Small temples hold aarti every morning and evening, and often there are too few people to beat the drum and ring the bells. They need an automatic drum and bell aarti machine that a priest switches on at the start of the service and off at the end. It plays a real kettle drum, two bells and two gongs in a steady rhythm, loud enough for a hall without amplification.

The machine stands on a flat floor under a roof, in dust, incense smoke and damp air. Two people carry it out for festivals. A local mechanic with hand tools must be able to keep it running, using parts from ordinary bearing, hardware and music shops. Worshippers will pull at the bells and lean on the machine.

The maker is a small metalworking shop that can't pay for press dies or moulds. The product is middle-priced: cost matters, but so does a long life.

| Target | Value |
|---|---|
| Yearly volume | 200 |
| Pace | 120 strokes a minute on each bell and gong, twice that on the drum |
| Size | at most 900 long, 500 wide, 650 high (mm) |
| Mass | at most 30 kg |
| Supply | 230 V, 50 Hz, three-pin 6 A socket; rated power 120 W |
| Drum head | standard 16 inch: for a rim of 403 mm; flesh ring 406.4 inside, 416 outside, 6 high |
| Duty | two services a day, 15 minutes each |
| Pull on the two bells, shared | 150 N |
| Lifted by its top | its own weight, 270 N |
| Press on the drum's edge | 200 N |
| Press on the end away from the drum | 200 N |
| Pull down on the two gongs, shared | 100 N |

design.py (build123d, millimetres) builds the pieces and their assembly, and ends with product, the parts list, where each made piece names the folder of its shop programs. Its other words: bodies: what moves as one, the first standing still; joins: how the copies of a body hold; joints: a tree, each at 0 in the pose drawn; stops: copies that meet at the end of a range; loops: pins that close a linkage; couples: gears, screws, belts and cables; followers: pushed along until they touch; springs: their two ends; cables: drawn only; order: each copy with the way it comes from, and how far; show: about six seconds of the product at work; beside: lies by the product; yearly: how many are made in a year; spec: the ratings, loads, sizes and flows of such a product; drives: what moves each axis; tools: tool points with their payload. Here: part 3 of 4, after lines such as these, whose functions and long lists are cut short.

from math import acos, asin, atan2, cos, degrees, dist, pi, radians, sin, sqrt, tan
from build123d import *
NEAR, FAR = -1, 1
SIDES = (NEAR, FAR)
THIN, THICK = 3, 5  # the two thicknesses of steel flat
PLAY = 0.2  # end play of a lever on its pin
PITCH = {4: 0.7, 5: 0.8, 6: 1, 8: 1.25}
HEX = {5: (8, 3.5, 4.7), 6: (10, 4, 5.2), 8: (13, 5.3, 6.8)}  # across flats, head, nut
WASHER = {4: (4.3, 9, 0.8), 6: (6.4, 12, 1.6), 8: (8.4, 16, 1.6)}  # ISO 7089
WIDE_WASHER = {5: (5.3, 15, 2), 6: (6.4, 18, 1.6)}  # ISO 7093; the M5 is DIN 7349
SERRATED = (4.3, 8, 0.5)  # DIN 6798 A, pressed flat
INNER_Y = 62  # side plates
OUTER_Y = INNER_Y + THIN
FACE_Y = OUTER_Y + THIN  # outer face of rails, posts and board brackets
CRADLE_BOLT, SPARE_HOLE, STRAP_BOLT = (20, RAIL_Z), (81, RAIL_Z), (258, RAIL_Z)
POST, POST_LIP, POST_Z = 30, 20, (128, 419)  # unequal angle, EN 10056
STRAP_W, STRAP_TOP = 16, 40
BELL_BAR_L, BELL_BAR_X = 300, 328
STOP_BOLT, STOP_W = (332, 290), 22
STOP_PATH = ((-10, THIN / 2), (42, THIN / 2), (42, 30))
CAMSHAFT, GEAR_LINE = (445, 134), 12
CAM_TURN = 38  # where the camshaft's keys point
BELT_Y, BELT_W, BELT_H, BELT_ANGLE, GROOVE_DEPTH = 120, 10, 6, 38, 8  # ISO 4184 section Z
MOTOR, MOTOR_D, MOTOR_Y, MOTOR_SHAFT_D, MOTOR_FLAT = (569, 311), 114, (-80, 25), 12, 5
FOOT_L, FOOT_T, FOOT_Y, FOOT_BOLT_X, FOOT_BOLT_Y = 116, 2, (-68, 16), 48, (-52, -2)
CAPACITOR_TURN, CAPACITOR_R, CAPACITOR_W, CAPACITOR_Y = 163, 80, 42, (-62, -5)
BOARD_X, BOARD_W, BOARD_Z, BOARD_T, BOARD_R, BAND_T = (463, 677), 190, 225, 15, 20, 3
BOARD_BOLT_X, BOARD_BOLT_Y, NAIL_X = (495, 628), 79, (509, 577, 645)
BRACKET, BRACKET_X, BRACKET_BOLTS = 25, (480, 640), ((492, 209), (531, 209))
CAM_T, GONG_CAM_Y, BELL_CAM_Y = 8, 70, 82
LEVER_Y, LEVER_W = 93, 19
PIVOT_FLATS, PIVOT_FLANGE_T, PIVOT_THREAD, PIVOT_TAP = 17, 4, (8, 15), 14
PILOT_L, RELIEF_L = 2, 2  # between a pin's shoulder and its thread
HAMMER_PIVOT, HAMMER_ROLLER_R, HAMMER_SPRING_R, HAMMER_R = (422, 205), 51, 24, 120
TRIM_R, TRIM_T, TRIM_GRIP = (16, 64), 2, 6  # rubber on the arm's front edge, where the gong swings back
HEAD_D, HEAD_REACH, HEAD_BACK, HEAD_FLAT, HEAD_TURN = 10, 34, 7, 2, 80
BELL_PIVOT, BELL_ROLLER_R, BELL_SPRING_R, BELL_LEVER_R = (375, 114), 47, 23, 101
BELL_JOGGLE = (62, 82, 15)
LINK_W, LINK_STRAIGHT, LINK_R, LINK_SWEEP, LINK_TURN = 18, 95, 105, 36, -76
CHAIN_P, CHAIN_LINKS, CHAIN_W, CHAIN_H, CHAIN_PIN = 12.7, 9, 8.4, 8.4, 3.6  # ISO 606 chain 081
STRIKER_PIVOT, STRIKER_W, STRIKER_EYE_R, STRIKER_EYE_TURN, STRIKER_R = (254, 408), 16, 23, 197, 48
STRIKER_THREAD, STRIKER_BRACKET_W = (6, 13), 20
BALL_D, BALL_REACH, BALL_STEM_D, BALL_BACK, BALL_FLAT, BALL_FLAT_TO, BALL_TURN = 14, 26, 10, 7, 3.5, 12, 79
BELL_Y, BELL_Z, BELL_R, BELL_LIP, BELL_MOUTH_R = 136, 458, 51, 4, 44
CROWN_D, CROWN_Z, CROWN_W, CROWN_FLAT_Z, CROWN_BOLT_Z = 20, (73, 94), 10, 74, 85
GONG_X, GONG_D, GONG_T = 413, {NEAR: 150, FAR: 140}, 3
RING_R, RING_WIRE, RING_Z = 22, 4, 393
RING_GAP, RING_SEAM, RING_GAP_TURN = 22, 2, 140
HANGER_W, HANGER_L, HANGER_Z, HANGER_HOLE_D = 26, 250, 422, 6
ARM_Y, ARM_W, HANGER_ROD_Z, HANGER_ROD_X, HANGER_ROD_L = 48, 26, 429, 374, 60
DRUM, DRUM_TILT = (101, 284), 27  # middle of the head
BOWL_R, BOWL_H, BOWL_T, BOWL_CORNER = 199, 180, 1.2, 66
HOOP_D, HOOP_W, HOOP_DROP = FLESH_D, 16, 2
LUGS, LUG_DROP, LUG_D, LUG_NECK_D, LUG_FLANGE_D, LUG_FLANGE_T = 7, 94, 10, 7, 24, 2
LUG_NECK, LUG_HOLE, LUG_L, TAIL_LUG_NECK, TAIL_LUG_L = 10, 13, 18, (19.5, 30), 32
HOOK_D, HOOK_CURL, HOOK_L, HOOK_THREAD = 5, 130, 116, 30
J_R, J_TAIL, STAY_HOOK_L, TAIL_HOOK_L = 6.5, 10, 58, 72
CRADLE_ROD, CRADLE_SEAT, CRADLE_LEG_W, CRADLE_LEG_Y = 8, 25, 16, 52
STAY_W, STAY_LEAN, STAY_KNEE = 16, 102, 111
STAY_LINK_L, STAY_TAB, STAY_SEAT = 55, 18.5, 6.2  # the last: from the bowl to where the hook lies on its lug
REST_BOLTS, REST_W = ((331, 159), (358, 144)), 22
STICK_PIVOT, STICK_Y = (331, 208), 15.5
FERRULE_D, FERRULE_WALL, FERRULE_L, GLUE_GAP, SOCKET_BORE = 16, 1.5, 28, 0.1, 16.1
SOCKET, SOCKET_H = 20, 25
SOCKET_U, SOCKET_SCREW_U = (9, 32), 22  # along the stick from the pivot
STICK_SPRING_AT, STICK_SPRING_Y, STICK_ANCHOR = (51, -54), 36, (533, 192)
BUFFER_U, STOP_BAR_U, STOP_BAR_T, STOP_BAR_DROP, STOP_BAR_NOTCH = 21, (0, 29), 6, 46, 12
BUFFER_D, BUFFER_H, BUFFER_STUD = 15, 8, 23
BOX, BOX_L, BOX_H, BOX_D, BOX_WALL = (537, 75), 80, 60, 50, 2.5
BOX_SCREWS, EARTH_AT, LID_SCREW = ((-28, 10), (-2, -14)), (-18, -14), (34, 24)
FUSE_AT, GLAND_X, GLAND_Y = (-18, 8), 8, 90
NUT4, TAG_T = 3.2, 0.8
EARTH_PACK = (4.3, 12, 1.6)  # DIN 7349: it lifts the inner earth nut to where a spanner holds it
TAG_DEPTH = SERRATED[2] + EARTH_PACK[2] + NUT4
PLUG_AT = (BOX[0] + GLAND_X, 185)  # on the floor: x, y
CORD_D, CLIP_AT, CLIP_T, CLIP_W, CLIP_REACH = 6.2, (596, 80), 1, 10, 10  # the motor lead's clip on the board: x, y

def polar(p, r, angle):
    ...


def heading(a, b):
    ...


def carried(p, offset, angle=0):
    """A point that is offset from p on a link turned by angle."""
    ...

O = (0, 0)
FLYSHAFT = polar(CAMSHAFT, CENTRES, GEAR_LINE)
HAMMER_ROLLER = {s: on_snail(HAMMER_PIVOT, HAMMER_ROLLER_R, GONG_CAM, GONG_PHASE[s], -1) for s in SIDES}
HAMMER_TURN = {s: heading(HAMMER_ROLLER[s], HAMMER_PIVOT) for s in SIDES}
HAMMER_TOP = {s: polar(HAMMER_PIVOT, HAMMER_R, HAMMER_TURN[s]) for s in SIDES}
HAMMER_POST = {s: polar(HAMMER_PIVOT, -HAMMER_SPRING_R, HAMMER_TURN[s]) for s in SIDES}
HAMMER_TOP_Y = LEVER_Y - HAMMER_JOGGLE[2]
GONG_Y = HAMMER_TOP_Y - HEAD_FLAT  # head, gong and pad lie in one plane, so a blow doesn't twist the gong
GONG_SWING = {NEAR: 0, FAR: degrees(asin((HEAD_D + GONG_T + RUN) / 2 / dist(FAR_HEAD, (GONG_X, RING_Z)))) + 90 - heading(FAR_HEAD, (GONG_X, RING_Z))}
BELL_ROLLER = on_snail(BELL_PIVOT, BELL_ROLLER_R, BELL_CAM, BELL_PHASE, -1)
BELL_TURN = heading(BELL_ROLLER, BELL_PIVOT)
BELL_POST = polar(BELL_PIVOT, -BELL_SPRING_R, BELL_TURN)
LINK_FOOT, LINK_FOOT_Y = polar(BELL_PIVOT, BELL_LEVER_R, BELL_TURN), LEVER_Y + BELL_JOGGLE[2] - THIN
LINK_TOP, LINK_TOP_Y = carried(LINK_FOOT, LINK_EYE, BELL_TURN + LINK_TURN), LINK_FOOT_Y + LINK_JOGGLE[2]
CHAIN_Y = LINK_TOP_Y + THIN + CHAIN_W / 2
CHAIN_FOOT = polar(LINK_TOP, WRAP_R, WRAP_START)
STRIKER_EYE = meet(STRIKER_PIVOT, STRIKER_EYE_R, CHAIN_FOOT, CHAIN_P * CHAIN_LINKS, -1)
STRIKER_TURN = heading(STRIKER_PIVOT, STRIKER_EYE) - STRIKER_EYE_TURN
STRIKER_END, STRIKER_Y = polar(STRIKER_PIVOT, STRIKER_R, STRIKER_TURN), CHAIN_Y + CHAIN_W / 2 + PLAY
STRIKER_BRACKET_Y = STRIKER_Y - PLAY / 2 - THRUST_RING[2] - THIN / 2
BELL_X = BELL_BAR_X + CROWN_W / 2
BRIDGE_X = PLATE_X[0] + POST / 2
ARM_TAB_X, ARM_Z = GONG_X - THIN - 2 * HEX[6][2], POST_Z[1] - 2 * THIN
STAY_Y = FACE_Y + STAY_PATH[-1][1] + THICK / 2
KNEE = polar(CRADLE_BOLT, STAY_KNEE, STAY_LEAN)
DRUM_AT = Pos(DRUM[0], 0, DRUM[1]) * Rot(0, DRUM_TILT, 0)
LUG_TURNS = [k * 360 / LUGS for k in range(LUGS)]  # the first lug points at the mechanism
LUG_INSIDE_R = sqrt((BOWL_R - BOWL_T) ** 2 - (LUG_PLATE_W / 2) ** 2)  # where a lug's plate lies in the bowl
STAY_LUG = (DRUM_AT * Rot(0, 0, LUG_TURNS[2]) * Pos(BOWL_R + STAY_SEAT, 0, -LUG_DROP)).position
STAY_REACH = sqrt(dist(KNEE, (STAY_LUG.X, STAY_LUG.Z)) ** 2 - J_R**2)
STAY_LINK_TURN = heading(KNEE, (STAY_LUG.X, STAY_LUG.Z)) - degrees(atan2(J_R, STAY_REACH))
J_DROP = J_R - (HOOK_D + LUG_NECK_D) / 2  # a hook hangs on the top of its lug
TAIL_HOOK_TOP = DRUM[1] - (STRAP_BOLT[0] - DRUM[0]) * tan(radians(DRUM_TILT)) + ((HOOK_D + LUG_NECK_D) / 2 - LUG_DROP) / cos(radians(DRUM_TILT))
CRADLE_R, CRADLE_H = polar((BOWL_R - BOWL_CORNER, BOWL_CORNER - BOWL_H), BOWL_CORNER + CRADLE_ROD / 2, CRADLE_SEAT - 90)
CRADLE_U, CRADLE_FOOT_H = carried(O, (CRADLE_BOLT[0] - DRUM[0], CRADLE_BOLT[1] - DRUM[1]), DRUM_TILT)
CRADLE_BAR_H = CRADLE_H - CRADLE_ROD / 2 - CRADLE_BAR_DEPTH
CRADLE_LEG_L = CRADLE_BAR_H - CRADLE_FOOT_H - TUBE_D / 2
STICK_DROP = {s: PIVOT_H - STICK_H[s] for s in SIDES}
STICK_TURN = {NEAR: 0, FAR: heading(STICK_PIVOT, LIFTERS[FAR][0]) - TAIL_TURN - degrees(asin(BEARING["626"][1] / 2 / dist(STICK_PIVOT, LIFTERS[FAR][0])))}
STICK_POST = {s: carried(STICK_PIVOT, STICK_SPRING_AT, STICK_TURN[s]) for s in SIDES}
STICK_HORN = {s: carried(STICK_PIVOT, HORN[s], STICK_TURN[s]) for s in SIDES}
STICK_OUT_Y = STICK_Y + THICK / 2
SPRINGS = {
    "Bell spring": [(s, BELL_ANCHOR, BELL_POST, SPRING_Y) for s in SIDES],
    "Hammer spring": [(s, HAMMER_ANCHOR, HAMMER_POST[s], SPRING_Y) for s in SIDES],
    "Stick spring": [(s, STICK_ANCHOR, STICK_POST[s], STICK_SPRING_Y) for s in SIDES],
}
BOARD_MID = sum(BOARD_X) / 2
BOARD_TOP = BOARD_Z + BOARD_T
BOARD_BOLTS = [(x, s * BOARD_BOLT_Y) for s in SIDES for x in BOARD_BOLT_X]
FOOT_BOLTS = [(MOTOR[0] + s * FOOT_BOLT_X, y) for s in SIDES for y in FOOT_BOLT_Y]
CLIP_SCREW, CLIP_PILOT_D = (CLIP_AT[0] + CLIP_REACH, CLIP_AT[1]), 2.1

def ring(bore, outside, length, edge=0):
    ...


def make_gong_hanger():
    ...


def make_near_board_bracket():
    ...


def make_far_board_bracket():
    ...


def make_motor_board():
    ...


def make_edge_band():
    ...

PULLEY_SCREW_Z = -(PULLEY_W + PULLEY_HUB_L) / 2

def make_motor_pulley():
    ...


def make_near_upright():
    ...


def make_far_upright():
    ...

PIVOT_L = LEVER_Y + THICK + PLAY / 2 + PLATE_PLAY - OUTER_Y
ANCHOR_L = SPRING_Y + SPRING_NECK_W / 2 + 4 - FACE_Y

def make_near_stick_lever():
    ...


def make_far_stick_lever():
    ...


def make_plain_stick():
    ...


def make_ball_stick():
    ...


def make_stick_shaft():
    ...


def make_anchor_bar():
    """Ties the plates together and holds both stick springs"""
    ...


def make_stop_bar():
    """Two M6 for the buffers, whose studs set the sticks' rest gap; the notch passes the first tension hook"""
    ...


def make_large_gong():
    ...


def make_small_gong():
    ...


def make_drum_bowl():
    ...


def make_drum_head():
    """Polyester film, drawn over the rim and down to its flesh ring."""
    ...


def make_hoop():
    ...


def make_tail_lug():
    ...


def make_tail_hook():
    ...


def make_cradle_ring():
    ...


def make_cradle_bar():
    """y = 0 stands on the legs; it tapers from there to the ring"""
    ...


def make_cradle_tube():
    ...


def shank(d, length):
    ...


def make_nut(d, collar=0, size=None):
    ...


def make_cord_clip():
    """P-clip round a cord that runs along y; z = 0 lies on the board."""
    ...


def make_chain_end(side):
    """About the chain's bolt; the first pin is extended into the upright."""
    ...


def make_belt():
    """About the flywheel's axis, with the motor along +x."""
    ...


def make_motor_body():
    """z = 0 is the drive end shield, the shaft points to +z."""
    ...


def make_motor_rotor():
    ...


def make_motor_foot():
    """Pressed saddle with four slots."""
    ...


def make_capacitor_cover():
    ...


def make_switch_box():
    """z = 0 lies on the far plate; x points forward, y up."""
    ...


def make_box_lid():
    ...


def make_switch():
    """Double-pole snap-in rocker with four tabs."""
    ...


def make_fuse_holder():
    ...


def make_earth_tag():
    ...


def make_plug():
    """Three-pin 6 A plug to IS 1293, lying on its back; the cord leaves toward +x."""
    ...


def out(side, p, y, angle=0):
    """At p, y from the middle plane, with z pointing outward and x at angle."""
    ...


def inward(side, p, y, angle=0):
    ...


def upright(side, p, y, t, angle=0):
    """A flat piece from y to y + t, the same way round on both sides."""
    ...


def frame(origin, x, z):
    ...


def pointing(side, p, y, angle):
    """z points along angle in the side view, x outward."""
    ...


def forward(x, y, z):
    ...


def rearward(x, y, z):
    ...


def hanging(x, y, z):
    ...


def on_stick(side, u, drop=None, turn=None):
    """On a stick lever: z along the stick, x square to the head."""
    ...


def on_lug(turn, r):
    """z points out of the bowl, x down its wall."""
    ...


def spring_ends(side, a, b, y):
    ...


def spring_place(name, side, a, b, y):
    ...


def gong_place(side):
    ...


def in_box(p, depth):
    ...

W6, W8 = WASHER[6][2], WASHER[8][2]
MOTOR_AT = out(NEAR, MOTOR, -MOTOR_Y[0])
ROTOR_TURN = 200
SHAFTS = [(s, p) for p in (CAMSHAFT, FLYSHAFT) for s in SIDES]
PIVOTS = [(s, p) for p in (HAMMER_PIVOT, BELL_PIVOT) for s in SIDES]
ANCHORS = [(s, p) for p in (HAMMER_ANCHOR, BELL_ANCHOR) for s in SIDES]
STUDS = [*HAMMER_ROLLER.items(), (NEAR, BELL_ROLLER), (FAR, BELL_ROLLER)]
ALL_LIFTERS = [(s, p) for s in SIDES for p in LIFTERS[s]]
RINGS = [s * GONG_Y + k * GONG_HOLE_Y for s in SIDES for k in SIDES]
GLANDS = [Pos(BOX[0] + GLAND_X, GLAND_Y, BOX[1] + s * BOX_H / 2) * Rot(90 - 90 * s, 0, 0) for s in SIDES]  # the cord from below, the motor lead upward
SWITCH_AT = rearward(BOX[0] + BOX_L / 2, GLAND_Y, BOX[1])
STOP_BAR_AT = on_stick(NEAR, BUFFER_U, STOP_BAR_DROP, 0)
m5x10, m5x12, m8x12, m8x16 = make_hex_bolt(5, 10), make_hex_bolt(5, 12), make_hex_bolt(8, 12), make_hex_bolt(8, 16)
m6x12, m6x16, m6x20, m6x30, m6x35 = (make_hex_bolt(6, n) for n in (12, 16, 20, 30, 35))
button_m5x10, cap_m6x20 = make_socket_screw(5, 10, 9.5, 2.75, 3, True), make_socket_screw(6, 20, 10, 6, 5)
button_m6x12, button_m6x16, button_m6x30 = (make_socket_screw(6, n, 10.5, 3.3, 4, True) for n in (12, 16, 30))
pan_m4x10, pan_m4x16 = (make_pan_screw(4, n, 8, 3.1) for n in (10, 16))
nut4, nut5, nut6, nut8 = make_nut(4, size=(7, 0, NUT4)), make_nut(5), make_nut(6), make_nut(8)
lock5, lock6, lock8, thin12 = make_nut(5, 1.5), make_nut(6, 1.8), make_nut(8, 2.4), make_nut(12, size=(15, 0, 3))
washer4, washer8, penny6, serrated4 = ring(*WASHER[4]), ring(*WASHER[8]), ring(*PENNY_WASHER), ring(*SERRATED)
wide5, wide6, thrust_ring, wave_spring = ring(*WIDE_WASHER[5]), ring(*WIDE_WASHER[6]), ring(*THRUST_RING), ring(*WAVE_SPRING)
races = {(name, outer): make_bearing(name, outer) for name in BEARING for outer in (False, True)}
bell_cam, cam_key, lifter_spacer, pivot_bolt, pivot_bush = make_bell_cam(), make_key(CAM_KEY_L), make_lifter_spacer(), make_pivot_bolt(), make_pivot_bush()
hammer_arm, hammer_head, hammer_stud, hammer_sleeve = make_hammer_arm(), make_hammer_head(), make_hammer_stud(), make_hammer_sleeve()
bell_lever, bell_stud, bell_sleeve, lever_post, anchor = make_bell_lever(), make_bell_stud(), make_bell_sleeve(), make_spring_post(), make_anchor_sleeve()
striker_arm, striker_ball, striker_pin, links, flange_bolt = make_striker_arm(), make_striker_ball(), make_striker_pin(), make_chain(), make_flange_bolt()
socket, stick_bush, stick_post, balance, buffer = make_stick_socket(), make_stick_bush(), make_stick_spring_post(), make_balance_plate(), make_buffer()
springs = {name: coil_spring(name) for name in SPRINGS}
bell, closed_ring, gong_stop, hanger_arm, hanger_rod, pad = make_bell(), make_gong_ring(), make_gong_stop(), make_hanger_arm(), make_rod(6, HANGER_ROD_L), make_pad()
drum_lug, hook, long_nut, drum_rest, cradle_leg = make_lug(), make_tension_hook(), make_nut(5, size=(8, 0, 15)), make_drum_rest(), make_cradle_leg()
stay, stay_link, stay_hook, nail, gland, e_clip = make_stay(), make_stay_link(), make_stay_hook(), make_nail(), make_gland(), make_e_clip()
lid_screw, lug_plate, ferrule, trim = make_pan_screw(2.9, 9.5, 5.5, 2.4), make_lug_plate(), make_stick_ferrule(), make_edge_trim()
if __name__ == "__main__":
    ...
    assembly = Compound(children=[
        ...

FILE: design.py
        # motor, board and belt
        frame((BRACKET_X[0], -OUTER_Y, BOARD_Z), (1, 0, 0), (0, 0, -1)) * make_near_board_bracket(),  # Near board bracket-1
        frame((BRACKET_X[1], OUTER_Y, BOARD_Z), (-1, 0, 0), (0, 0, -1)) * make_far_board_bracket(),  # Far board bracket-1
        *[out(s, p, FACE_Y) * m6x12 for s in SIDES for p in BRACKET_BOLTS],  # Bracket bolt
        *[inward(s, p, INNER_Y) * nut6 for s in SIDES for p in BRACKET_BOLTS],  # Bracket nut
        Pos(BOARD_MID, 0, BOARD_Z) * make_motor_board(),  # Motor board-1
        Pos(BOARD_MID, 0, BOARD_Z) * make_edge_band(),  # Edge band-1
        *[out(s, (x, BOARD_Z + BOARD_T / 2), BOARD_W / 2) * nail for s in SIDES for x in NAIL_X],  # Band nail
        *[Pos(x, y, BOARD_TOP) * wide6 for x, y in BOARD_BOLTS],  # Board washer
        *[Pos(x, y, BOARD_TOP + W6) * button_m6x30 for x, y in BOARD_BOLTS],  # Board screw
        *[hanging(x, y, BOARD_Z - THIN) * lock6 for x, y in BOARD_BOLTS],  # Board nut
        MOTOR_AT * make_motor_body(),  # Motor body-1
        MOTOR_AT * Rot(0, 0, ROTOR_TURN) * make_motor_rotor(),  # Motor rotor-1
        Pos(MOTOR[0], sum(FOOT_Y) / 2, BOARD_TOP) * make_motor_foot(),  # Motor foot-1
        out(NEAR, MOTOR, -CAPACITOR_Y[1], CAPACITOR_TURN) * make_capacitor_cover(),  # Capacitor cover-1
        *[hanging(x, y, BOARD_Z) * wide6 for x, y in FOOT_BOLTS],  # Motor washer
        *[hanging(x, y, BOARD_Z - W6) * m6x30 for x, y in FOOT_BOLTS],  # Motor bolt
        *[Pos(x, y, BOARD_TOP + FOOT_T) * lock6 for x, y in FOOT_BOLTS],  # Motor nut
        out(NEAR, MOTOR, BELT_Y, ROTOR_TURN) * make_motor_pulley(),  # Motor pulley-1
        out(NEAR, MOTOR, BELT_Y + PULLEY_SCREW_Z, ROTOR_TURN) * Pos(MOTOR_FLAT + 8, 0, 0) * Rot(0, 90, 0) * shank(5, 8),  # Set screw-1
        out(NEAR, FLYSHAFT, BELT_Y, heading(FLYSHAFT, MOTOR)) * make_belt(),  # Belt-1
        # pivots of the hammers and bell levers
        *[out(s, p, OUTER_Y) * pivot_bolt for s, p in PIVOTS],  # Pivot bolt
        *[out(s, p, OUTER_Y + PIVOT_L) * flange_bolt for s, p in PIVOTS],  # Pivot screw
        *[inward(s, p, INNER_Y) * lock8 for s, p in PIVOTS],  # Pivot nut
        *[inward(s, p, LEVER_Y) * pivot_bush for s, p in PIVOTS],  # Pivot bush
        *[out(s, p, FACE_Y) * anchor for s, p in ANCHORS],  # Anchor sleeve
        *[inward(s, p, OUTER_Y) * m6x35 for s, p in ANCHORS],  # Anchor bolt
        *[out(s, p, FACE_Y + ANCHOR_L) * wide6 for s, p in ANCHORS],  # Anchor washer
        *[out(s, p, FACE_Y + ANCHOR_L + W6) * nut6 for s, p in ANCHORS],  # Anchor nut
        # gong hammers
        *[out(s, HAMMER_PIVOT, LEVER_Y, HAMMER_TURN[s]) * hammer_arm for s in SIDES],  # Hammer arm
        *[pointing(s, HAMMER_TOP[s], HAMMER_TOP_Y - HEAD_FLAT, HAMMER_TURN[s] + HEAD_TURN) * Rot(0, 0, 180) * hammer_head for s in SIDES],  # Hammer head
        *[out(NEAR, carried(HAMMER_PIVOT, (TRIM_R[0], LEVER_W / 2), HAMMER_TURN[s]), -s * (LEVER_Y + THICK / 2), HAMMER_TURN[s]) * trim for s in SIDES],  # Arm trim
        *[out(s, HAMMER_TOP[s], HAMMER_TOP_Y + THICK) * button_m6x12 for s in SIDES],  # Head screw
        *[out(s, HAMMER_ROLLER[s], LEVER_Y) * hammer_stud for s in SIDES],  # Hammer stud
        *[out(s, HAMMER_ROLLER[s], GONG_CAM_Y) * races["6001", False] for s in SIDES],  # Hammer roller inner
        *[out(s, HAMMER_ROLLER[s], GONG_CAM_Y) * races["6001", True] for s in SIDES],  # Hammer roller
        *[inward(s, HAMMER_ROLLER[s], LEVER_Y) * hammer_sleeve for s in SIDES],  # Hammer sleeve
        # bell levers, chains and strikers
        *[out(s, BELL_PIVOT, LEVER_Y, BELL_TURN) * bell_lever for s in SIDES],  # Bell lever
        *[out(s, BELL_ROLLER, LEVER_Y) * bell_stud for s in SIDES],  # Bell stud
        *[out(s, BELL_ROLLER, BELL_CAM_Y) * races["6001", False] for s in SIDES],  # Bell roller inner
        *[out(s, BELL_ROLLER, BELL_CAM_Y) * races["6001", True] for s in SIDES],  # Bell roller
        *[inward(s, BELL_ROLLER, LEVER_Y) * bell_sleeve for s in SIDES],  # Bell sleeve
        *[out(s, p, LEVER_Y + THICK) * wide5 for s, p in STUDS],  # Stud washer
        *[out(s, p, LEVER_Y + THICK + WIDE_WASHER[5][2]) * button_m5x10 for s, p in STUDS],  # Stud screw
        *[out(s, p, LEVER_Y + THICK) * lever_post for s, p in (*HAMMER_POST.items(), (NEAR, BELL_POST), (FAR, BELL_POST))],  # Spring post
        upright(NEAR, LINK_FOOT, LINK_FOOT_Y, THIN, BELL_TURN + LINK_TURN) * make_near_upright(),  # Near upright-1
        upright(FAR, LINK_FOOT, LINK_FOOT_Y, THIN, BELL_TURN + LINK_TURN) * make_far_upright(),  # Far upright-1
        *[out(s, LINK_FOOT, LEVER_Y + BELL_JOGGLE[2] + THICK) * m6x16 for s in SIDES],  # Upright bolt
        *[inward(s, LINK_FOOT, LINK_FOOT_Y) * nut6 for s in SIDES],  # Upright nut
        out(NEAR, LINK_TOP, CHAIN_Y) * make_chain_end(NEAR),  # Chain end-1
        out(NEAR, LINK_TOP, -CHAIN_Y) * make_chain_end(FAR),  # Far chain end-1
        *[out(s, CHAIN_FOOT, CHAIN_Y, heading(CHAIN_FOOT, STRIKER_EYE)) * links for s in SIDES],  # Chain
        *[out(s, STRIKER_EYE, STRIKER_Y + THICK + PLAY) * e_clip for s in SIDES],  # Chain clip
        *[out(s, LINK_TOP, CHAIN_Y + CHAIN_W / 2) * penny6 for s in SIDES],  # Chain washer
        *[out(s, LINK_TOP, CHAIN_Y + CHAIN_W / 2 + W6) * m6x20 for s in SIDES],  # Chain bolt
        *[inward(s, LINK_TOP, LINK_TOP_Y) * nut6 for s in SIDES],  # Chain nut
        *[upright(s, STRIKER_PIVOT, STRIKER_Y, THICK, STRIKER_TURN) * striker_arm for s in SIDES],  # Striker arm
        *[pointing(s, STRIKER_END, STRIKER_Y + THICK + BALL_FLAT, STRIKER_TURN + BALL_TURN) * striker_ball for s in SIDES],  # Striker ball
        *[out(s, STRIKER_END, STRIKER_Y + THICK + 2 * BALL_FLAT) * m5x12 for s in SIDES],  # Ball screw
        *[out(s, STRIKER_PIVOT, STRIKER_BRACKET_Y + THIN / 2) * striker_pin for s in SIDES],  # Striker pin
        *[inward(s, STRIKER_PIVOT, STRIKER_Y - PLAY / 2) * thrust_ring for s in SIDES],  # Striker washer
        *[inward(s, STRIKER_PIVOT, STRIKER_BRACKET_Y - THIN / 2) * lock6 for s in SIDES],  # Striker nut
        *[spring_place("Bell spring", *ends) * springs["Bell spring"] for ends in SPRINGS["Bell spring"]],  # Bell spring
        *[spring_place("Hammer spring", *ends) * springs["Hammer spring"] for ends in SPRINGS["Hammer spring"]],  # Hammer spring
        *[spring_place("Stick spring", *ends) * springs["Stick spring"] for ends in SPRINGS["Stick spring"]],  # Stick spring
        # bells and gongs
        *[Pos(BELL_X, s * BELL_Y, BELL_Z) * bell for s in SIDES],  # Bell
        *[forward(BELL_BAR_X - THIN, s * BELL_Y, BELL_Z + CROWN_BOLT_Z) * m8x12 for s in SIDES],  # Bell bolt
        *[Pos(BRIDGE_X, s * ARM_Y, ARM_Z) * hanger_arm for s in SIDES],  # Hanger arm
        *[Pos(BRIDGE_X, s * ARM_Y, POST_Z[1]) * m6x12 for s in SIDES],  # Arm bolt
        *[hanging(BRIDGE_X, s * ARM_Y, ARM_Z) * nut6 for s in SIDES],  # Arm nut
        *[forward(HANGER_ROD_X, s * ARM_Y, HANGER_ROD_Z) * hanger_rod for s in SIDES],  # Hanger rod
        *[rearward(x, s * ARM_Y, HANGER_ROD_Z) * nut6 for x in (ARM_TAB_X - THIN / 2 - HEX[6][2], ARM_TAB_X + THIN / 2, GONG_X - THIN / 2 - HEX[6][2], GONG_X + THIN / 2) for s in SIDES],  # Hanger nut
        rearward(GONG_X - THIN / 2, 0, HANGER_Z) * make_gong_hanger(),  # Gong hanger-1
        *[out(NEAR, (GONG_X, RING_Z), -y, RING_GAP_TURN) * closed_ring for y in RINGS],  # Gong ring
        gong_place(NEAR) * make_large_gong(),  # Large gong-1
        gong_place(FAR) * make_small_gong(),  # Small gong-1
        *[out(s, STOP_BOLT, FACE_Y) * gong_stop for s in SIDES],  # Gong stop
        *[forward(STOP_BOLT[0] + STOP_PATH[1][0] + THIN / 2, s * GONG_Y, STOP_BOLT[1]) * pad for s in SIDES],  # Stop pad
        *[inward(s, STOP_BOLT, OUTER_Y) * m6x16 for s in SIDES],  # Stop bolt
        *[out(s, STOP_BOLT, FACE_Y + THIN) * wide6 for s in SIDES],  # Stop washer
        *[out(s, STOP_BOLT, FACE_Y + THIN + W6) * nut6 for s in SIDES],  # Stop nut

        # sticks
        out(NEAR, STICK_PIVOT, 0) * make_stick_shaft(),  # Stick shaft-1
        *[out(s, STICK_PIVOT, FACE_Y) * m6x16 for s in SIDES],  # Shaft bolt
        out(NEAR, STICK_ANCHOR, 0) * make_anchor_bar(),  # Anchor bar-1
        *[out(s, STICK_ANCHOR, OUTER_Y) * m6x16 for s in SIDES],  # Bar bolt
        upright(NEAR, STICK_PIVOT, STICK_Y - THICK / 2, THICK, STICK_TURN[NEAR]) * make_near_stick_lever(),  # Near stick lever-1
        upright(FAR, STICK_PIVOT, STICK_Y - THICK / 2, THICK, STICK_TURN[FAR]) * make_far_stick_lever(),  # Far stick lever-1
        *[out(s, STICK_PIVOT, STICK_OUT_Y) * stick_bush for s in SIDES],  # Stick bush
        *[on_stick(s, SOCKET_U[0]) * socket for s in SIDES],  # Stick socket
        *[on_stick(s, SOCKET_SCREW_U) * Pos(FERRULE_D / 2 + 12, 0, 0) * Rot(0, 90, 0) * m5x12 for s in SIDES],  # Stick screw
        *[on_stick(s, SOCKET_U[0]) * ferrule for s in SIDES],  # Stick ferrule
        on_stick(NEAR, SOCKET_U[0]) * make_plain_stick(),  # Plain stick-1
        on_stick(FAR, SOCKET_U[0]) * make_ball_stick(),  # Ball stick-1
        *[upright(s, STICK_HORN[s], STICK_OUT_Y if s == NEAR else STICK_OUT_Y - 2 * THICK, THICK, STICK_TURN[s]) * balance for s in SIDES],  # Balance plate
        *[out(NEAR, STICK_HORN[s], -s * STICK_Y + 1.5 * THICK) * m5x10 for s in SIDES],  # Balance bolt
        *[inward(s, STICK_POST[s], STICK_OUT_Y - THICK) * stick_post for s in SIDES],  # Stick spring post
        *[upright(s, REST_BOLTS[0], INNER_Y - THICK, THICK, -DRUM_TILT) * drum_rest for s in SIDES],  # Drum rest
        STOP_BAR_AT * frame((0, STICK_Y, 0), (0, 1, 0), (-1, 0, 0)) * make_stop_bar(),  # Stop bar-1
        *[on_stick(s, BUFFER_U, STICK_DROP[s] + SOCKET / 2 + BUFFER_H, 0) * Rot(0, 90, 0) * buffer for s in SIDES],  # Buffer
        *[on_stick(s, BUFFER_U, STOP_BAR_DROP + STOP_BAR_T, 0) * Rot(0, -90, 0) * nut6 for s in SIDES],  # Buffer nut
        *[out(s, REST_BOLTS[1], OUTER_Y) * wide6 for s in SIDES],  # Rest washer
        *[out(s, p, y) * m6x12 for p, y in zip(REST_BOLTS, (FACE_Y, OUTER_Y + W6)) for s in SIDES],  # Rest bolt
        # drum, cradle and stays
        DRUM_AT * make_drum_bowl(),  # Drum bowl-1
        DRUM_AT * make_drum_head(),  # Drum head-1
        DRUM_AT * Pos(0, 0, -HOOP_DROP - HOOP_W) * make_hoop(),  # Hoop-1
        on_lug(0, BOWL_R) * make_tail_lug(),  # Tail lug-1
        *[on_lug(a, BOWL_R) * drum_lug for a in LUG_TURNS[1:]],  # Lug
        *[on_lug(a, LUG_INSIDE_R) * Rot(180, 0, 0) * lug_plate for a in LUG_TURNS],  # Lug plate
        *[on_lug(a, LUG_INSIDE_R - THIN) * Rot(180, 0, 0) * washer4 for a in LUG_TURNS],  # Lug washer
        *[on_lug(a, LUG_INSIDE_R - THIN - WASHER[4][2]) * Rot(180, 0, 0) * pan_m4x10 for a in LUG_TURNS],  # Lug screw
        *[DRUM_AT * Rot(0, 0, a) * Pos(BOWL_R + LUG_HOLE, 0, -HOOP_DROP) * hook for a in LUG_TURNS],  # Tension hook
        *[on_lug(a, BOWL_R + LUG_HOLE) * Pos(LUG_D / 2, 0, 0) * Rot(0, 90, 0) * Rot(0, 0, 90) * long_nut for a in LUG_TURNS],  # Tension nut
        DRUM_AT * Pos(0, 0, CRADLE_H) * make_cradle_ring(),  # Cradle ring-1
        DRUM_AT * rearward(CRADLE_U - THICK / 2, 0, CRADLE_BAR_H) * make_cradle_bar(),  # Cradle bar-1
        *[DRUM_AT * Pos(CRADLE_U - THIN / 2, s * CRADLE_LEG_Y, CRADLE_BAR_H - CRADLE_LEG_L / 2) * Rot(0, 90, 0) * cradle_leg for s in SIDES],  # Cradle leg
        out(FAR, CRADLE_BOLT, -OUTER_Y) * make_cradle_tube(),  # Cradle tube-1
        *[out(s, CRADLE_BOLT, FACE_Y, STAY_LEAN) * stay for s in SIDES],  # Stay
        *[inward(s, KNEE, STAY_Y, STAY_LINK_TURN) * stay_link for s in SIDES],  # Stay link
        *[out(s, KNEE, STAY_Y + THIN) * m6x16 for s in SIDES],  # Knee bolt
        *[inward(s, KNEE, STAY_Y - THICK) * nut6 for s in SIDES],  # Knee nut
        *[pointing(s, polar(KNEE, STAY_REACH - J_DROP, STAY_LINK_TURN), STAY_LUG.Y, STAY_LINK_TURN) * Rot(0, 0, -90 * s) * stay_hook for s in SIDES],  # Stay hook
        *[pointing(s, polar(KNEE, STAY_LINK_L - THIN, STAY_LINK_TURN), STAY_LUG.Y, STAY_LINK_TURN + 180) * Rot(0, 0, 30) * lock5 for s in SIDES],  # Stay nut
        *[pointing(s, polar(KNEE, STAY_LINK_L, STAY_LINK_TURN), STAY_LUG.Y, STAY_LINK_TURN) * Rot(0, 0, 30) * nut5 for s in SIDES],  # Stay stop nut
        Pos(STRAP_BOLT[0], J_R, STRAP_TOP) * nut5,  # Tail stop nut-1
        Pos(STRAP_BOLT[0], J_R, TAIL_HOOK_TOP - J_R) * Rot(0, 0, 90) * make_tail_hook(),  # Tail hook-1
        hanging(STRAP_BOLT[0], J_R, STRAP_TOP - THIN) * lock5,  # Tail nut-1
        # mains
        in_box(O, 0) * make_switch_box(),  # Switch box-1
        in_box(O, BOX_D - BOX_WALL) * make_box_lid(),  # Box lid-1
        *[in_box((a * LID_SCREW[0], b * LID_SCREW[1]), BOX_D) * lid_screw for a in SIDES for b in SIDES],  # Lid screw
        *[in_box(p, BOX_WALL) * pan_m4x10 for p in BOX_SCREWS],  # Box screw
        inward(FAR, carried(BOX, EARTH_AT), INNER_Y) * pan_m4x16,  # Earth stud-1
        *[in_box(EARTH_AT, depth) * serrated4 for depth in (0, TAG_DEPTH + TAG_T)],  # Earth washer
        in_box(EARTH_AT, SERRATED[2]) * ring(*EARTH_PACK),  # Earth packer-1
        in_box(EARTH_AT, TAG_DEPTH - NUT4) * nut4,  # Earth nut-1
        in_box(EARTH_AT, TAG_DEPTH + TAG_T + SERRATED[2]) * make_nut(4, 1.8, (7, 0, NUT4)),  # Earth lock nut-1
        in_box(EARTH_AT, TAG_DEPTH) * make_earth_tag(),  # Earth tag-1
        SWITCH_AT * make_switch(),  # Mains switch-1
        in_box(FUSE_AT, BOX_D) * make_fuse_holder(),  # Fuse holder-1
        in_box(FUSE_AT, BOX_D - BOX_WALL) * Rot(180, 0, 0) * thin12,  # Fuse nut-1
        *[place * gland for place in GLANDS],  # Gland
        *[place * hanging(0, 0, -BOX_WALL) * thin12 for place in GLANDS],  # Gland nut
        Pos(*CLIP_AT, BOARD_TOP) * make_cord_clip(),  # Cord clip-1
        Pos(*CLIP_SCREW, BOARD_TOP + 2 * CLIP_T) * lid_screw,  # Clip screw-1
        Pos(*PLUG_AT, 0) * Rot(0, 0, -90) * make_plug(),  # Plug-1
    ])

# ---------------------------------------------------------------- the product
GOLD, STEEL, ZINC, BLACK = "#c9ac6a paint", "steel", "zinc steel", "blackened steel"
S235, S355, FREE, C45, CASE = "mild steel S235", "structural steel S355", "free-cutting steel 11SMnPb30", "steel C45", "case-hardening steel 16MnCr5"
MOTOR_NAME = "single-phase capacitor motor 230 V 120 W 1440 rpm, clockwise, foot mounted, with manual-reset thermal cut-out"
CHAIN_NAME = "roller chain ISO 606 081 (1/2 x 1/8), 15 links, with two extended pins"
BOX_NAME = "ABS V0 enclosure 80 x 60 x 50 with lid, supplied with its holes and cut-outs"


def made(material, finish, *names):
    return {n: {"folder": n.lower().replace(" ", "_"), "material": material, "finish": finish} for n in names}


def bought(what, *names, **more):
    return {n: {"bought": what, **more} for n in names}


def copies(name, *numbers):
    return [f"{name}-{k}" for k in numbers]


def each(k, *names):
    return [f"{name}-{k}" for name in names]


def xyz(side, p, y):
    return [p[0], side * y, p[1]]


def way(angle):
    return [cos(radians(angle)), 0, sin(radians(angle))]


def hinge(name, on, side, p, y, **more):
    """Positive angles turn anticlockwise, seen from the flywheel side."""
    return {"name": name, "type": "hinge", "on": on, "moves": name, "at": xyz(side, p, y), "axis": [0, -1, 0], **more}


def put(names, direction=None, travel=40, **more):
    step = {"put": [names] if isinstance(names, str) else names, **more}
    return {**step, "from": direction, "travel": travel} if direction else step


def aside(name, steps, direction=None, travel=40, **more):
    """Built on the bench, then put in as one."""
    return [{"group": name, "steps": steps}, put("@" + name, direction, travel, **more)]


def thread(d, pitch, z0, z1, male=True):
    return [{"male": male, "d": d, "pitch": pitch, "from": [0, 0, z0], "to": [0, 0, z1]}]


pieces = {
    **made(S235, GOLD, "Near rail", "Far rail", "Tie tube", "Near post", "Far post", "Bridge", "Cross flat", "Mast", "Bell bar",
           "Near board bracket", "Far board bracket", "Bearing housing", "Hammer head", "Hanger arm", "Gong hanger", "Gong stop", "Near stick lever",
           "Far stick lever", "Stick socket", "Balance plate", "Drum rest", "Stop bar", "Cradle ring", "Cradle bar", "Cradle leg", "Cradle tube",
           "Stay", "Stay link", "Cam shim", "Gear guard", "Stick ferrule"),
    **made(S355, GOLD, "Near plate", "Far plate", "Cross strap", "Striker bracket", "Hammer arm", "Bell lever", "Near upright", "Far upright"),
    **made(FREE, GOLD, "Cam spacer", "Flywheel spacer", "Anchor sleeve", "Hammer sleeve", "Bell sleeve", "Spring post", "Anchor bar"),
    **made(FREE, ZINC, "Gear spacer", "Lifter spacer", "Stick spring post", "Lug", "Tail lug"),
    **made(C45, BLACK, "Camshaft", "Pinion shaft", "Gear", "Stick shaft", "Hammer stud", "Bell stud"),
    **made(C45, GOLD, "Pivot bolt", "Striker pin"),
    **made(S235, "#3c4350 paint", "Striker arm", "Striker ball"),
    **made(CASE, GOLD, "Near gong cam", "Far gong cam", "Bell cam"),
    **made("phosphor bronze", "bronze", "Pivot bush", "Stick bush"),
    **made("cast iron", GOLD, "Flywheel"),
    **made("cast iron", "cast iron", "Motor pulley"),
    **made("spring steel", GOLD, "Bell spring", "Hammer spring", "Stick spring"),
    **made("brass CC754S", "brass", "Bell"),
    **made("brass C260", "brass", "Large gong", "Small gong"),
    **made(S235, ZINC, "Gong ring", "Tension hook", "Stay hook", "Tail hook", "Lug plate"),
    **made(S235, "#4a4038 paint", "Hoop"),
    **made("steel DC01", "#b81e22 paint", "Drum bowl"),
    **made("beech", "#f07814 paint", "Plain stick", "Ball stick"),
    **made("plywood", "#dde4f0 paint", "Motor board"),
    **made("ABS", "#eb9c14 plastic", "Edge band"),
    **bought("16 inch polyester drum head with flesh ring", "Drum head", finish="#a6d4fa plastic", material="PET", grams=190),
    **bought(MOTOR_NAME, "Motor body", finish="#c42a3a paint", material="steel", grams=3100),
    **bought(MOTOR_NAME, "Motor rotor", finish=STEEL, material="steel", grams=1050),
    **bought(MOTOR_NAME, "Motor foot", finish="grey paint", material="steel", grams=260),
    **bought(MOTOR_NAME, "Capacitor cover", finish="#26323f plastic", material="PP", grams=90),
    **bought("cogged V-belt ZX 710 (ISO 4184 section Z)", "Belt", finish="black rubber", material="rubber", grams=42),
    **bought(CHAIN_NAME, "Chain", finish=BLACK, material="steel", grams=31),
    **bought(CHAIN_NAME, "Chain end", "Far chain end", finish=BLACK, material="steel", grams=21),
    **bought("BEARING 6202", "Main bearing inner", "Main bearing outer"),
    **bought("wave spring washer 28.5 x 34.5 x 0.4 for a 6202 bearing, 2.5 high when free, 40 N as fitted", "Wave spring", finish=BLACK, material="spring steel", grams=0.9),
    **bought("BEARING 6001", "Hammer roller inner", "Hammer roller", finish=GOLD),
    **bought("BEARING 6001", "Bell roller inner", "Bell roller", finish=GOLD),
    **bought("BEARING 626", "Lifter inner", "Lifter roller"),
    **bought("parallel key DIN 6885 A 5 x 5 x 14", "Gear key", finish=STEEL, material="steel", grams=2.5),
    **bought("parallel key DIN 6885 A 5 x 5 x 18", "Cam key", finish=STEEL, material="steel", grams=3.3),
    **bought("parallel key DIN 6885 A 5 x 5 x 25", "Flywheel key", finish=STEEL, material="steel", grams=4.7),
    **bought("rubber buffer 15 x 8 with M6 x 23 stud", "Buffer", finish="black rubber", material="rubber", grams=8, threads=thread(6, 1, 0, -BUFFER_STUD)),
    **bought("FOOT 20x8", "Stop pad"),
    **bought("rubber edge trim, U section for 5 mm plate, 48 long", "Arm trim", finish="#c4a25c plastic", material="rubber", grams=1.5),
    **bought("brass dome-head nail 1.6 x 16", "Band nail", finish="brass", material="brass", grams=0.6),
    **bought("ROD M8x166", "Tie rod", finish=GOLD),
    **bought("ROD M6x60", "Hanger rod", finish=BLACK),
    **bought("ISO4017 M5x12", "Stick screw", finish=GOLD),
    **bought("ISO4017 M5x10", "Balance bolt", finish=GOLD),
    **bought("ISO4017 M6x12", "Portal bolt", "Mast bolt", "Bracket bolt", "Arm bolt", "Rest bolt", finish=GOLD),
    **bought("ISO4017 M6x16", "Top mast bolt", "Stop bolt", "Shaft bolt", "Bar bolt", "Knee bolt", "Upright bolt", finish=GOLD),
    **bought("hexagon flange bolt DIN 6921 M6 x 12", "Pivot screw", finish=GOLD, material="steel", grams=7, threads=thread(6, PITCH[6], 0, -12)),
    **bought("ISO4017 M6x20", "Chain bolt"),
    **bought("ISO4017 M6x30", "Motor bolt"),
    **bought("ISO4017 M6x35", "Anchor bolt", finish=GOLD),
    **bought("ISO4017 M8x16", "Strap bolt", finish=GOLD),
    **bought("ISO4017 M8x12", "Bell bolt"),
    **bought("ISO4762 M6x20", "Lifter screw"),
    **bought("ISO7380 M5x10", "Housing screw", "Stud screw", finish=GOLD),
    **bought("ISO4017 M5x12", "Ball screw"),
    **bought("ISO7380 M6x12", "Head screw", finish=GOLD),
    **bought("ISO7380 M6x16", "End bolt", finish=GOLD),
    **bought("ISO7380 M6x30", "Board screw"),
    **bought("ISO7045 M4x10", "Lug screw", "Box screw", "Guard screw"),
    **bought("ISO7045 M4x16", "Earth stud"),
    **bought("ISO4026 M5x8", "Set screw"),
    **bought("TAPPING 2.9x9.5", "Lid screw", "Clip screw"),
    **bought("ISO4032 M4", "Earth nut"),
    **bought("ISO10511 M4", "Earth lock nut"),
    **bought("ISO4032 M5", "Stay stop nut", "Tail stop nut"),  # set with the hook just snug, so the lock nut tightens on it and not on stay or bowl
    **bought("ISO7040 M5", "Stay nut", "Tail nut"),
    **bought("ISO4032 M6", "Portal nut", "Mast nut", "Bracket nut", "Anchor nut", "Chain nut", "Arm nut", "Hanger nut", "Stop nut", "Upright nut", "Knee nut", finish=GOLD),
    **bought("ISO4032 M6", "Buffer nut"),
    **bought("ISO7040 M6", "Board nut", "Motor nut"),
    **bought("ISO4032 M8", "Rail nut", finish=GOLD),
    **bought("ISO7040 M6", "Striker nut", finish=GOLD),
    **bought("ISO7040 M8", "Pivot nut", finish=GOLD),
    **bought("long hexagon nut DIN 6334 M5 x 15", "Tension nut", finish=ZINC, material="steel", grams=4.5, threads=thread(5, PITCH[5], 0, 15, False)),
    **bought("DIN6799 2.3", "Chain clip"),
    **bought("shim ring DIN 988 10 x 16 x 1", "Striker washer", finish=STEEL, material="steel", grams=1),
    **bought("ISO7089 M4", "Lug washer"),
    **bought("ISO7089 M8", "Rail washer", finish=GOLD),
    **bought("wide washer ISO 7093 M6", "Anchor washer", "Stop washer", "Rest washer", finish=GOLD, material="steel", grams=2.8),
    **bought("wide washer ISO 7093 M6", "Board washer", "Motor washer", finish=ZINC, material="steel", grams=2.8),
    **bought("thick washer DIN 7349 M5", "Stud washer", finish=GOLD, material="steel", grams=2.4),
    **bought("thick washer DIN 7349 M4", "Earth packer", finish=ZINC, material="steel", grams=1.2),
    **bought("serrated lock washer DIN 6798 A 4.3", "Earth washer", finish=ZINC, material="spring steel", grams=0.14),
    **bought("penny washer 6.4 x 22 x 1.6", "End washer", finish=GOLD, material="steel", grams=4.4),
    **bought("penny washer 6.4 x 22 x 1.6", "Chain washer", finish=ZINC, material="steel", grams=4.4),
    **bought(BOX_NAME, "Switch box", finish="grey plastic", material="ABS V0", grams=42),
    **bought(BOX_NAME, "Box lid", finish="grey plastic", material="ABS V0", grams=12),
    **bought("double-pole rocker switch 250 V 6 A", "Mains switch", finish="black plastic", material="PA6", grams=6),
    **bought("panel fuse holder with 5 x 20 fuse T2A 250 V", "Fuse holder", finish="black plastic", material="PA6", grams=7, threads=thread(12, 1.5, 0, -9)),
    **bought("thin lock nut M12 x 1.5", "Fuse nut", "Gland nut", finish="grey plastic", material="PA6", grams=0.6, threads=thread(12, 1.5, 0, 3, False)),
    **bought("GLAND M12", "Gland"),
    **bought("nylon P-clip for a cord of 6.2", "Cord clip", finish="white plastic", material="PA6", grams=0.6),
    **bought("ring terminal M4 for the earth wires", "Earth tag", finish="brass", material="brass", grams=0.4),
    **bought("three-pin mains plug 250 V 6 A (IS 1293)", "Plug", finish="black plastic", material="PVC", grams=45),
}

for name, threads in {
    "Pivot bolt": thread(8, PITCH[8], -PILOT_L - RELIEF_L, -PIVOT_THREAD[1]) + thread(6, PITCH[6], PIVOT_L, PIVOT_L - PIVOT_TAP, False),
    "Striker pin": thread(6, PITCH[6], -PILOT_L - RELIEF_L, -STRIKER_THREAD[1]),
    "Tension hook": thread(HOOK_D, PITCH[5], HOOK_THREAD - HOOK_L, -HOOK_L),
    "Stay hook": thread(HOOK_D, PITCH[5], HOOK_THREAD - STAY_HOOK_L, -STAY_HOOK_L),
    "Tail hook": thread(HOOK_D, PITCH[5], HOOK_THREAD - TAIL_HOOK_L, -TAIL_HOOK_L),
    "Bell": [{"male": False, "d": 8, "pitch": PITCH[8], "from": [-CROWN_W / 2, 0, CROWN_BOLT_Z], "to": [CROWN_W / 2, 0, CROWN_BOLT_Z]}],
    "Stop bar": [{"male": False, "d": 6, "pitch": PITCH[6], "from": [s * STICK_Y, 0, 0], "to": [s * STICK_Y, 0, STOP_BAR_T]} for s in SIDES],
}.items():
    pieces[name]["threads"] = threads
pieces["Gong ring"]["set"] = True

HAND = {NEAR: "near", FAR: "far"}
NUMBER = {NEAR: 1, FAR: 2}
GONG = {NEAR: "Large gong-1", FAR: "Small gong-1"}
STICK = {NEAR: "Plain stick-1", FAR: "Ball stick-1"}
CHAIN_END = {NEAR: "Chain end-1", FAR: "Far chain end-1"}
STICK_LIFT, HAMMER_LIFT, BELL_SWING = 28, 18, (-1, 12)
GONG_TO_PAD, GONG_TO_TRIM = 14, {NEAR: 2.9, FAR: 5}  # ahead of plumb and behind it
HAMMER_REST = {s: HAMMER_TURN[FAR] - HAMMER_TURN[s] + 0.3 for s in SIDES}  # the roller lies on the lowest point of its cam
SHOW_TURNS = [180 * k + a for k in range(12) for a in (30, 60, 90, 120, 130, 150, 170, 180)]
CAM_SPEED = 360  # 1440 rpm through belt (38 : 180, less slip) and gears (16 : 80): 60 rpm, 120 blows a minute for each striker
X, Y, Z = [1, 0, 0], [0, 1, 0], [0, 0, 1]
BACK, BELOW = [-1, 0, 0], [0, 0, -1]
AXIS, UNDER, AHEAD = way(90 - DRUM_TILT), way(270 - DRUM_TILT), way(180 - DRUM_TILT)

bodies = {
    "frame": [],  # with the belt and the springs, which move in use
    "camshaft": [*each(1, "Camshaft", "Gear", "Gear key", "Gear spacer", "Near gong cam", "Far gong cam"),
                 *[c for k in (1, 2) for c in each(k, "Main bearing inner", "Cam spacer", "Cam key", "Cam shim", "Bell cam", "End washer", "End bolt")],
                 *[c for k in (1, 2, 3, 4) for c in each(k, "Lifter spacer", "Lifter inner", "Lifter screw")]],
    "flywheel": [*each(1, "Pinion shaft", "Flywheel spacer", "Flywheel key", "Flywheel"), *each(3, "End washer", "End bolt"), *copies("Main bearing inner", 3, 4)],
    "motor": each(1, "Motor rotor", "Motor pulley", "Set screw"),
}
# The drive turns one way only, the flywheel clockwise; backward, the snails would jam. Belt, cams and levers run unguarded; the gears are guarded at the rear.
joints = [hinge("camshaft", "frame", NEAR, CAMSHAFT, 0), hinge("flywheel", "frame", NEAR, FLYSHAFT, 0), hinge("motor", "frame", NEAR, MOTOR, 0)]
joins = [["Bridge-1", "Near post-1", "weld"], ["Bridge-1", "Far post-1", "weld"], ["Bell bar-1", "Mast-1", "weld"],  # MIG fillets throughout
         ["Cradle ring-1", "Cradle bar-1", "weld"], ["Edge band-1", "Motor board-1", "glue"], ["Mains switch-1", "Switch box-1", "snap"],
         ["Hoop-1", "Drum head-1", "rests"],  # the seven hooks pull it onto the flesh ring with about 175 N each: 87 MPa in a hook, 93 in the bowl
         *[[f"Main bearing inner-{k}", "Camshaft-1" if k < 3 else "Pinion shaft-1", "press"] for k in (1, 2, 3, 4)],
         *[[f"Gong ring-{k}", "Gong hanger-1", "linked"] for k in (1, 2, 3, 4)]]
locked = [["End bolt-3", "Pinion shaft-1"], ["Set screw-1", "Motor pulley-1"], ["Mast nut-1", "Mast bolt-1"], ["Mast nut-2", "Top mast bolt-1"],
          *[each(k, f"{name} nut", f"{name} bolt") for name in ("Portal", "Bracket", "Anchor") for k in (1, 2, 3, 4)],
          *[each(k, "Pivot screw", "Pivot bolt") for k in (1, 2, 3, 4)],
          *[[f"{name} screw-{k}", "Far plate-1"] for name in ("Box", "Guard") for k in (1, 2)],
          *[[f"Lifter screw-{k}", "Gear-1"] for k in (1, 2, 3, 4)],
          *[[f"Housing screw-{k}", f"Bearing housing-{(k + 1) // 2}"] for k in range(1, 9)],
          *[[f"Rail nut-{k}", f"Tie rod-{(k + 1) // 2}"] for k in range(1, 7)],
          *[[f"Lug screw-{k + 1}", f"Lug-{k}" if k else "Tail lug-1"] for k in range(LUGS)]]
followers, loops, springs_between = [], [], []
for k, (s, p) in enumerate(ALL_LIFTERS, 1):
    bodies[f"lifter {k}"] = [f"Lifter roller-{k}"]
    joints.append(hinge(f"lifter {k}", "camshaft", s, p, STICK_Y))
for s in SIDES:
    k, hand, Hand = NUMBER[s], HAND[s], HAND[s].title()
    stick, hammer, lever_, chain_, striker = (f"{hand} {name}" for name in ("stick", "hammer", "bell lever", "chain", "striker"))
    bodies |= {
        stick: [f"{Hand} stick lever-1", STICK[s], *each(k, "Stick bush", "Stick socket", "Stick ferrule", "Stick screw", "Balance plate", "Balance bolt", "Stick spring post")],
        hammer: each(k, "Hammer arm", "Arm trim", "Hammer head", "Head screw", "Hammer stud", "Hammer roller inner", "Hammer sleeve", "Pivot bush", "Stud washer", "Stud screw", "Spring post"),
        lever_: [f"{Hand} upright-1", CHAIN_END[s], *each(k + 2, "Pivot bush", "Stud washer", "Stud screw", "Spring post"),
                 *each(k, "Bell lever", "Bell stud", "Bell roller inner", "Bell sleeve", "Upright bolt", "Upright nut", "Chain washer", "Chain bolt", "Chain nut")],
        chain_: each(k, "Chain", "Chain clip"),
        striker: each(k, "Striker arm", "Striker ball", "Ball screw"),
        f"{hand} hammer roller": [f"Hammer roller-{k}"],
        f"{hand} bell roller": [f"Bell roller-{k}"],
        f"{hand} gong": [GONG[s]],
    }
    joints += [
        # the ranges of the sprung levers are what their cams give, and a little over; by hand they draw back further
        hinge(stick, "frame", s, STICK_PIVOT, STICK_Y, range=[-STICK_LIFT - STICK_TURN[s], -STICK_TURN[s]]),
        hinge(hammer, "frame", s, HAMMER_PIVOT, LEVER_Y, range=[HAMMER_REST[s] - HAMMER_LIFT, HAMMER_REST[s]],
              after={f"{hand} gong": GONG_SWING[s] - GONG_TO_PAD}),  # it is the hammer that knocks the gong aside
        hinge(lever_, "frame", s, BELL_PIVOT, LEVER_Y, range=list(BELL_SWING)),
        # the chain is one stiff link here; in use it goes slack when the lever lands, and the ball flies the last 4 mm to the bell
        hinge(chain_, lever_, s, CHAIN_FOOT, CHAIN_Y, range=[-40, 4]),
        hinge(striker, "frame", s, STRIKER_PIVOT, STRIKER_Y, range=[-2, 58]),
        hinge(f"{hand} hammer roller", hammer, s, HAMMER_ROLLER[s], GONG_CAM_Y),
        hinge(f"{hand} bell roller", lever_, s, BELL_ROLLER, BELL_CAM_Y),
        # a gong hangs loose in two rings; here it turns about their middle, from its pad back to the rubber on its drawn hammer
        hinge(f"{hand} gong", "frame", s, (GONG_X, RING_Z), GONG_Y, slack=True, range=[GONG_SWING[s] - GONG_TO_PAD, GONG_SWING[s] + GONG_TO_TRIM[s]],
              after={hammer: HAMMER_REST[s] - HAMMER_LIFT}),
    ]
    loops.append({"between": [chain_, striker], "at": xyz(s, STRIKER_EYE, STRIKER_Y), "axis": [0, -1, 0]})
    followers += [
        {"joint": stick, "between": [f"{Hand} stick lever-1", *copies("Lifter roller", 2 * k - 1, 2 * k)], "toward": 1},
        {"joint": hammer, "between": [f"Hammer roller-{k}", f"{Hand} gong cam-1"], "toward": 1},
        {"joint": lever_, "between": [f"Bell roller-{k}", f"Bell cam-{k}"], "toward": 1},
    ]
    for name, body in (("Stick spring", stick), ("Hammer spring", hammer), ("Bell spring", lever_)):
        fixed, moving = spring_ends(*SPRINGS[name][k - 1])
        springs_between.append({"copy": f"{name}-{k}", "from": ["frame", fixed], "to": [body, moving]})
    joins += [[f"Stick socket-{k}", f"{Hand} stick lever-1", "weld"], [f"Drum rest-{k}", "Stop bar-1", "weld"],
              [f"Hammer head-{k}", f"Hammer arm-{k}", "weld"], [f"Striker ball-{k}", f"Striker arm-{k}", "weld"],  # on their screws alone a blow would turn them
              [f"{Hand} upright-1", f"Bell lever-{k}", "weld"],  # bolted up in a jig that places the chain's pin, then welded on the inside
              [f"Cradle leg-{k}", "Cradle bar-1", "weld"], [f"Cradle leg-{k}", "Cradle tube-1", "weld"],
              [f"Stick bush-{k}", f"{Hand} stick lever-1", "press"], [f"Pivot bush-{k}", f"Hammer arm-{k}", "press"], [f"Pivot bush-{k + 2}", f"Bell lever-{k}", "press"],
              [f"Stick spring post-{k}", f"{Hand} stick lever-1", "press"], [f"Spring post-{k}", f"Hammer arm-{k}", "press"], [f"Spring post-{k + 2}", f"Bell lever-{k}", "press"],
              [f"Stop pad-{k}", f"Gong stop-{k}", "glue"], [f"Arm trim-{k}", f"Hammer arm-{k}", "glue"], [STICK[s], f"Stick ferrule-{k}", "glue"],
              [f"Stay hook-{k}", f"Lug-{8 - 3 * k}", "linked"]]  # an open hook, which its nut draws onto the lug's neck
    locked += [each(k, "End bolt") + ["Camshaft-1"], each(k, "Head screw", "Hammer head"), each(k, "Ball screw", "Striker arm"), each(k, "Stud screw", "Hammer stud"),
               [f"Stud screw-{k + 2}", f"Bell stud-{k}"], [f"Balance bolt-{k}", f"{Hand} stick lever-1"], each(k, "Stick screw", "Stick socket"),
               each(k, "Chain nut", "Chain bolt"), each(k, "Bell bolt", "Bell"), [f"Shaft bolt-{k}", "Stick shaft-1"], [f"Bar bolt-{k}", "Anchor bar-1"],
               each(k, "Arm nut", "Arm bolt"), each(k, "Stop nut", "Stop bolt"), each(k, "Knee nut", "Knee bolt"), [f"Rail nut-{k + 6}", f"Strap bolt-{k}"],
               each(k, "Upright nut", "Upright bolt"), *[[f"Rest bolt-{n}", f"Drum rest-{k}"] for n in (k, k + 2)]]
joins += [[*pair, "glue"] for pair in locked]  # medium thread lock, which a spanner undoes


def stack(direction, *names, travel=40):
    """One after the other from the same side."""
    return [put(name, direction, travel) for name in names]


def plate_steps(s):
    """All that has a nut or a head on the inside goes on while the plate lies on the bench."""
    k, Hand, outward, inside = NUMBER[s], HAND[s].title(), [0, s, 0], [0, -s, 0]
    steps = [put(f"{Hand} plate-1")]
    for n in (k, k + 2):
        steps += [put(f"Bearing housing-{n}", inside), put(copies("Housing screw", 2 * n - 1, 2 * n), outward), put(f"Wave spring-{n}", inside)]
    steps += [put(copies("Pivot bolt", k, k + 2), outward), put(copies("Pivot nut", k, k + 2), inside)]
    return steps + [*stack(outward, f"{Hand} board bracket-1", copies("Bracket bolt", 2 * k - 1, 2 * k)), put(copies("Bracket nut", 2 * k - 1, 2 * k), inside)]


def camshaft_steps():
    steps = [put("Camshaft-1"), put("Gear key-1", way(CAM_TURN)), *stack([0, -1, 0], "Gear-1", "Gear spacer-1", travel=120)]
    for k, (s, _) in enumerate(ALL_LIFTERS, 1):
        steps += stack([0, s, 0], f"Lifter spacer-{k}", each(k, "Lifter inner", "Lifter roller"), f"Lifter screw-{k}")
    steps += [put("Pinion shaft-1", way(GEAR_LINE))]
    return steps + [put(each(k, "Main bearing inner", "Main bearing outer"), [0, s, 0], 90) for k, (s, _) in enumerate(SHAFTS, 1)]


def stick_steps(s):
    k = NUMBER[s]
    return aside(f"{HAND[s]} stick lever", [
        put(f"{HAND[s].title()} stick lever-1"), put(f"Stick socket-{k}", AHEAD), put(f"Stick bush-{k}", [0, s, 0]),
        put(f"Stick spring post-{k}", [0, -s, 0]), *stack([0, -1, 0], f"Balance plate-{k}", f"Balance bolt-{k}")], [0, s, 0], 80)


def lever_steps(s, kind, n):
    k, outward, inside = NUMBER[s], [0, s, 0], [0, -s, 0]
    return [put(f"Pivot bush-{n}", inside), put(f"Spring post-{n}", outward),
            *aside(f"{HAND[s]} {kind.lower()} roller", [put(f"{kind} stud-{k}"), *stack(outward, each(k, f"{kind} roller inner", f"{kind} roller"), f"{kind} sleeve-{k}")], inside),
            *stack(outward, f"Stud washer-{n}", f"Stud screw-{n}")]


def side_steps(s):
    k, hand, outward, inside = NUMBER[s], HAND[s], [0, s, 0], [0, -s, 0]
    hammer = [put(f"Hammer arm-{k}"), put(f"Hammer head-{k}", inside), put(f"Head screw-{k}", outward), *lever_steps(s, "Hammer", k), put(f"Arm trim-{k}", way(HAMMER_TURN[s] + 90))]
    bell = [put(f"Bell lever-{k}"), put(f"{hand.title()} upright-1", inside), put(f"Upright bolt-{k}", outward), put(f"Upright nut-{k}", inside), *lever_steps(s, "Bell", k + 2)]
    steps = [put(f"Cam spacer-{k}", outward), put(f"Cam key-{k}", way(CAM_TURN), 12), put(f"{hand.title()} gong cam-1", outward)]
    steps += [*aside(f"{hand} hammer", hammer, outward, 60), put(f"Pivot screw-{k}", outward)]
    steps += stack(outward, *each(k, "Cam shim", "Bell cam", "End washer", "End bolt"))
    steps += [*aside(f"{hand} bell lever", bell, outward, 60), put(f"Pivot screw-{k + 2}", outward)]
    steps += [put([CHAIN_END[s], f"Chain-{k}"], outward), *stack(outward, f"Chain washer-{k}", f"Chain bolt-{k}"), put(f"Chain nut-{k}", inside, 20), put(f"Striker washer-{k}", outward)]
    steps += aside(f"{hand} striker", [put(f"Striker arm-{k}"), put(f"Striker ball-{k}", outward), put(f"Ball screw-{k}", outward)], outward)
    steps += [put(f"Striker pin-{k}", outward), put(f"Striker nut-{k}", inside, 20), put(f"Chain clip-{k}", BACK, 12)]
    for n in (k, k + 2):
        steps += [put(f"Anchor bolt-{n}", inside), *stack(outward, *each(n, "Anchor sleeve", "Anchor washer", "Anchor nut"))]
    steps += [put(f"Gong stop-{k}", outward), put(f"Stop pad-{k}", X, 10), put(f"Stop bolt-{k}", inside), *stack(outward, f"Stop washer-{k}", f"Stop nut-{k}")]
    return steps + [put(f"Hammer spring-{k}", outward), put(f"Bell spring-{k}", outward)]


def both(step):
    return [x for s in SIDES for x in step(NUMBER[s], [0, s, 0], [0, -s, 0])]


def drum_steps():
    steps = [put("Drum bowl-1")]
    for k, turn in enumerate(LUG_TURNS):
        radial = list(on_lug(turn, 0).z_axis.direction)
        steps += [put(f"Lug-{k}" if k else "Tail lug-1", radial), *stack([-v for v in radial], *each(k + 1, "Lug plate", "Lug washer", "Lug screw"))]
    numbers = range(1, LUGS + 1)
    steps += [put(f"Stay hook-{NUMBER[s]}", path=[[20 * v for v in way(STAY_LINK_TURN)], [10, 40 * s, 0]]) for s in SIDES]
    steps += [put("Tail hook-1", path=[[0, 0, 24], [0, 30, 0], [40, 0, 0]]), put("Tail stop nut-1", BELOW, 25), put(copies("Stay stop nut", 1, 2), way(STAY_LINK_TURN + 180), 25)]
    return steps + [*stack(AXIS, "Drum head-1", "Hoop-1"), put(copies("Tension hook", *numbers), AXIS, 130), put(copies("Tension nut", *numbers), UNDER, 25)]


def fit_stick(s):
    k, along = NUMBER[s], 180 - DRUM_TILT + STICK_TURN[s]
    return [*aside(f"{HAND[s]} stick", [put(STICK[s]), put(f"Stick ferrule-{k}", way(along + 180))], way(along), 60),
            put(f"Stick screw-{k}", path=[[15 * v for v in way(along - 90)], [-120, 0, 100]])]


def gong_steps():
    about = {"at": [GONG_X, 0, RING_Z], "axis": [0, -1, 0]}
    return [put("Gong hanger-1"), put(copies("Gong ring", 1, 2, 3, 4), BELOW, 60, turn={**about, "angle": 90 - RING_GAP_TURN}),
            *[put(GONG[s], way(RING_GAP_TURN), 60, turn={**about, "angle": RING_GAP_TURN - 270 + GONG_SWING[s]}) for s in SIDES]]


order = [
    *plate_steps(FAR), put("Earth stud-1", [0, -1, 0]), *stack(Y, "Earth washer-1", "Earth packer-1", "Earth nut-1"),
    put("Far rail-1", Y), put(copies("Tie rod", 1, 2), [0, -1, 0]), *stack(Y, copies("Rail washer", 2, 4), copies("Rail nut", 2, 4)),
    put([*copies("Tie tube", 1, 2), "Anchor bar-1"], [0, -1, 0], 160), put("Bar bolt-2", Y),
    *aside("shafts", camshaft_steps(), [0, -1, 0], 120),
    *aside("near plate", plate_steps(NEAR), [0, -1, 0], 100),
    *stack([0, -1, 0], "Bar bolt-1", "Near rail-1", copies("Rail washer", 1, 3), copies("Rail nut", 1, 3)),
    put("Cross strap-1", Z), *both(lambda k, o, i: [put(f"Strap bolt-{k}", i, 30), *stack(o, f"Rail washer-{k + 6}", f"Rail nut-{k + 6}")]),
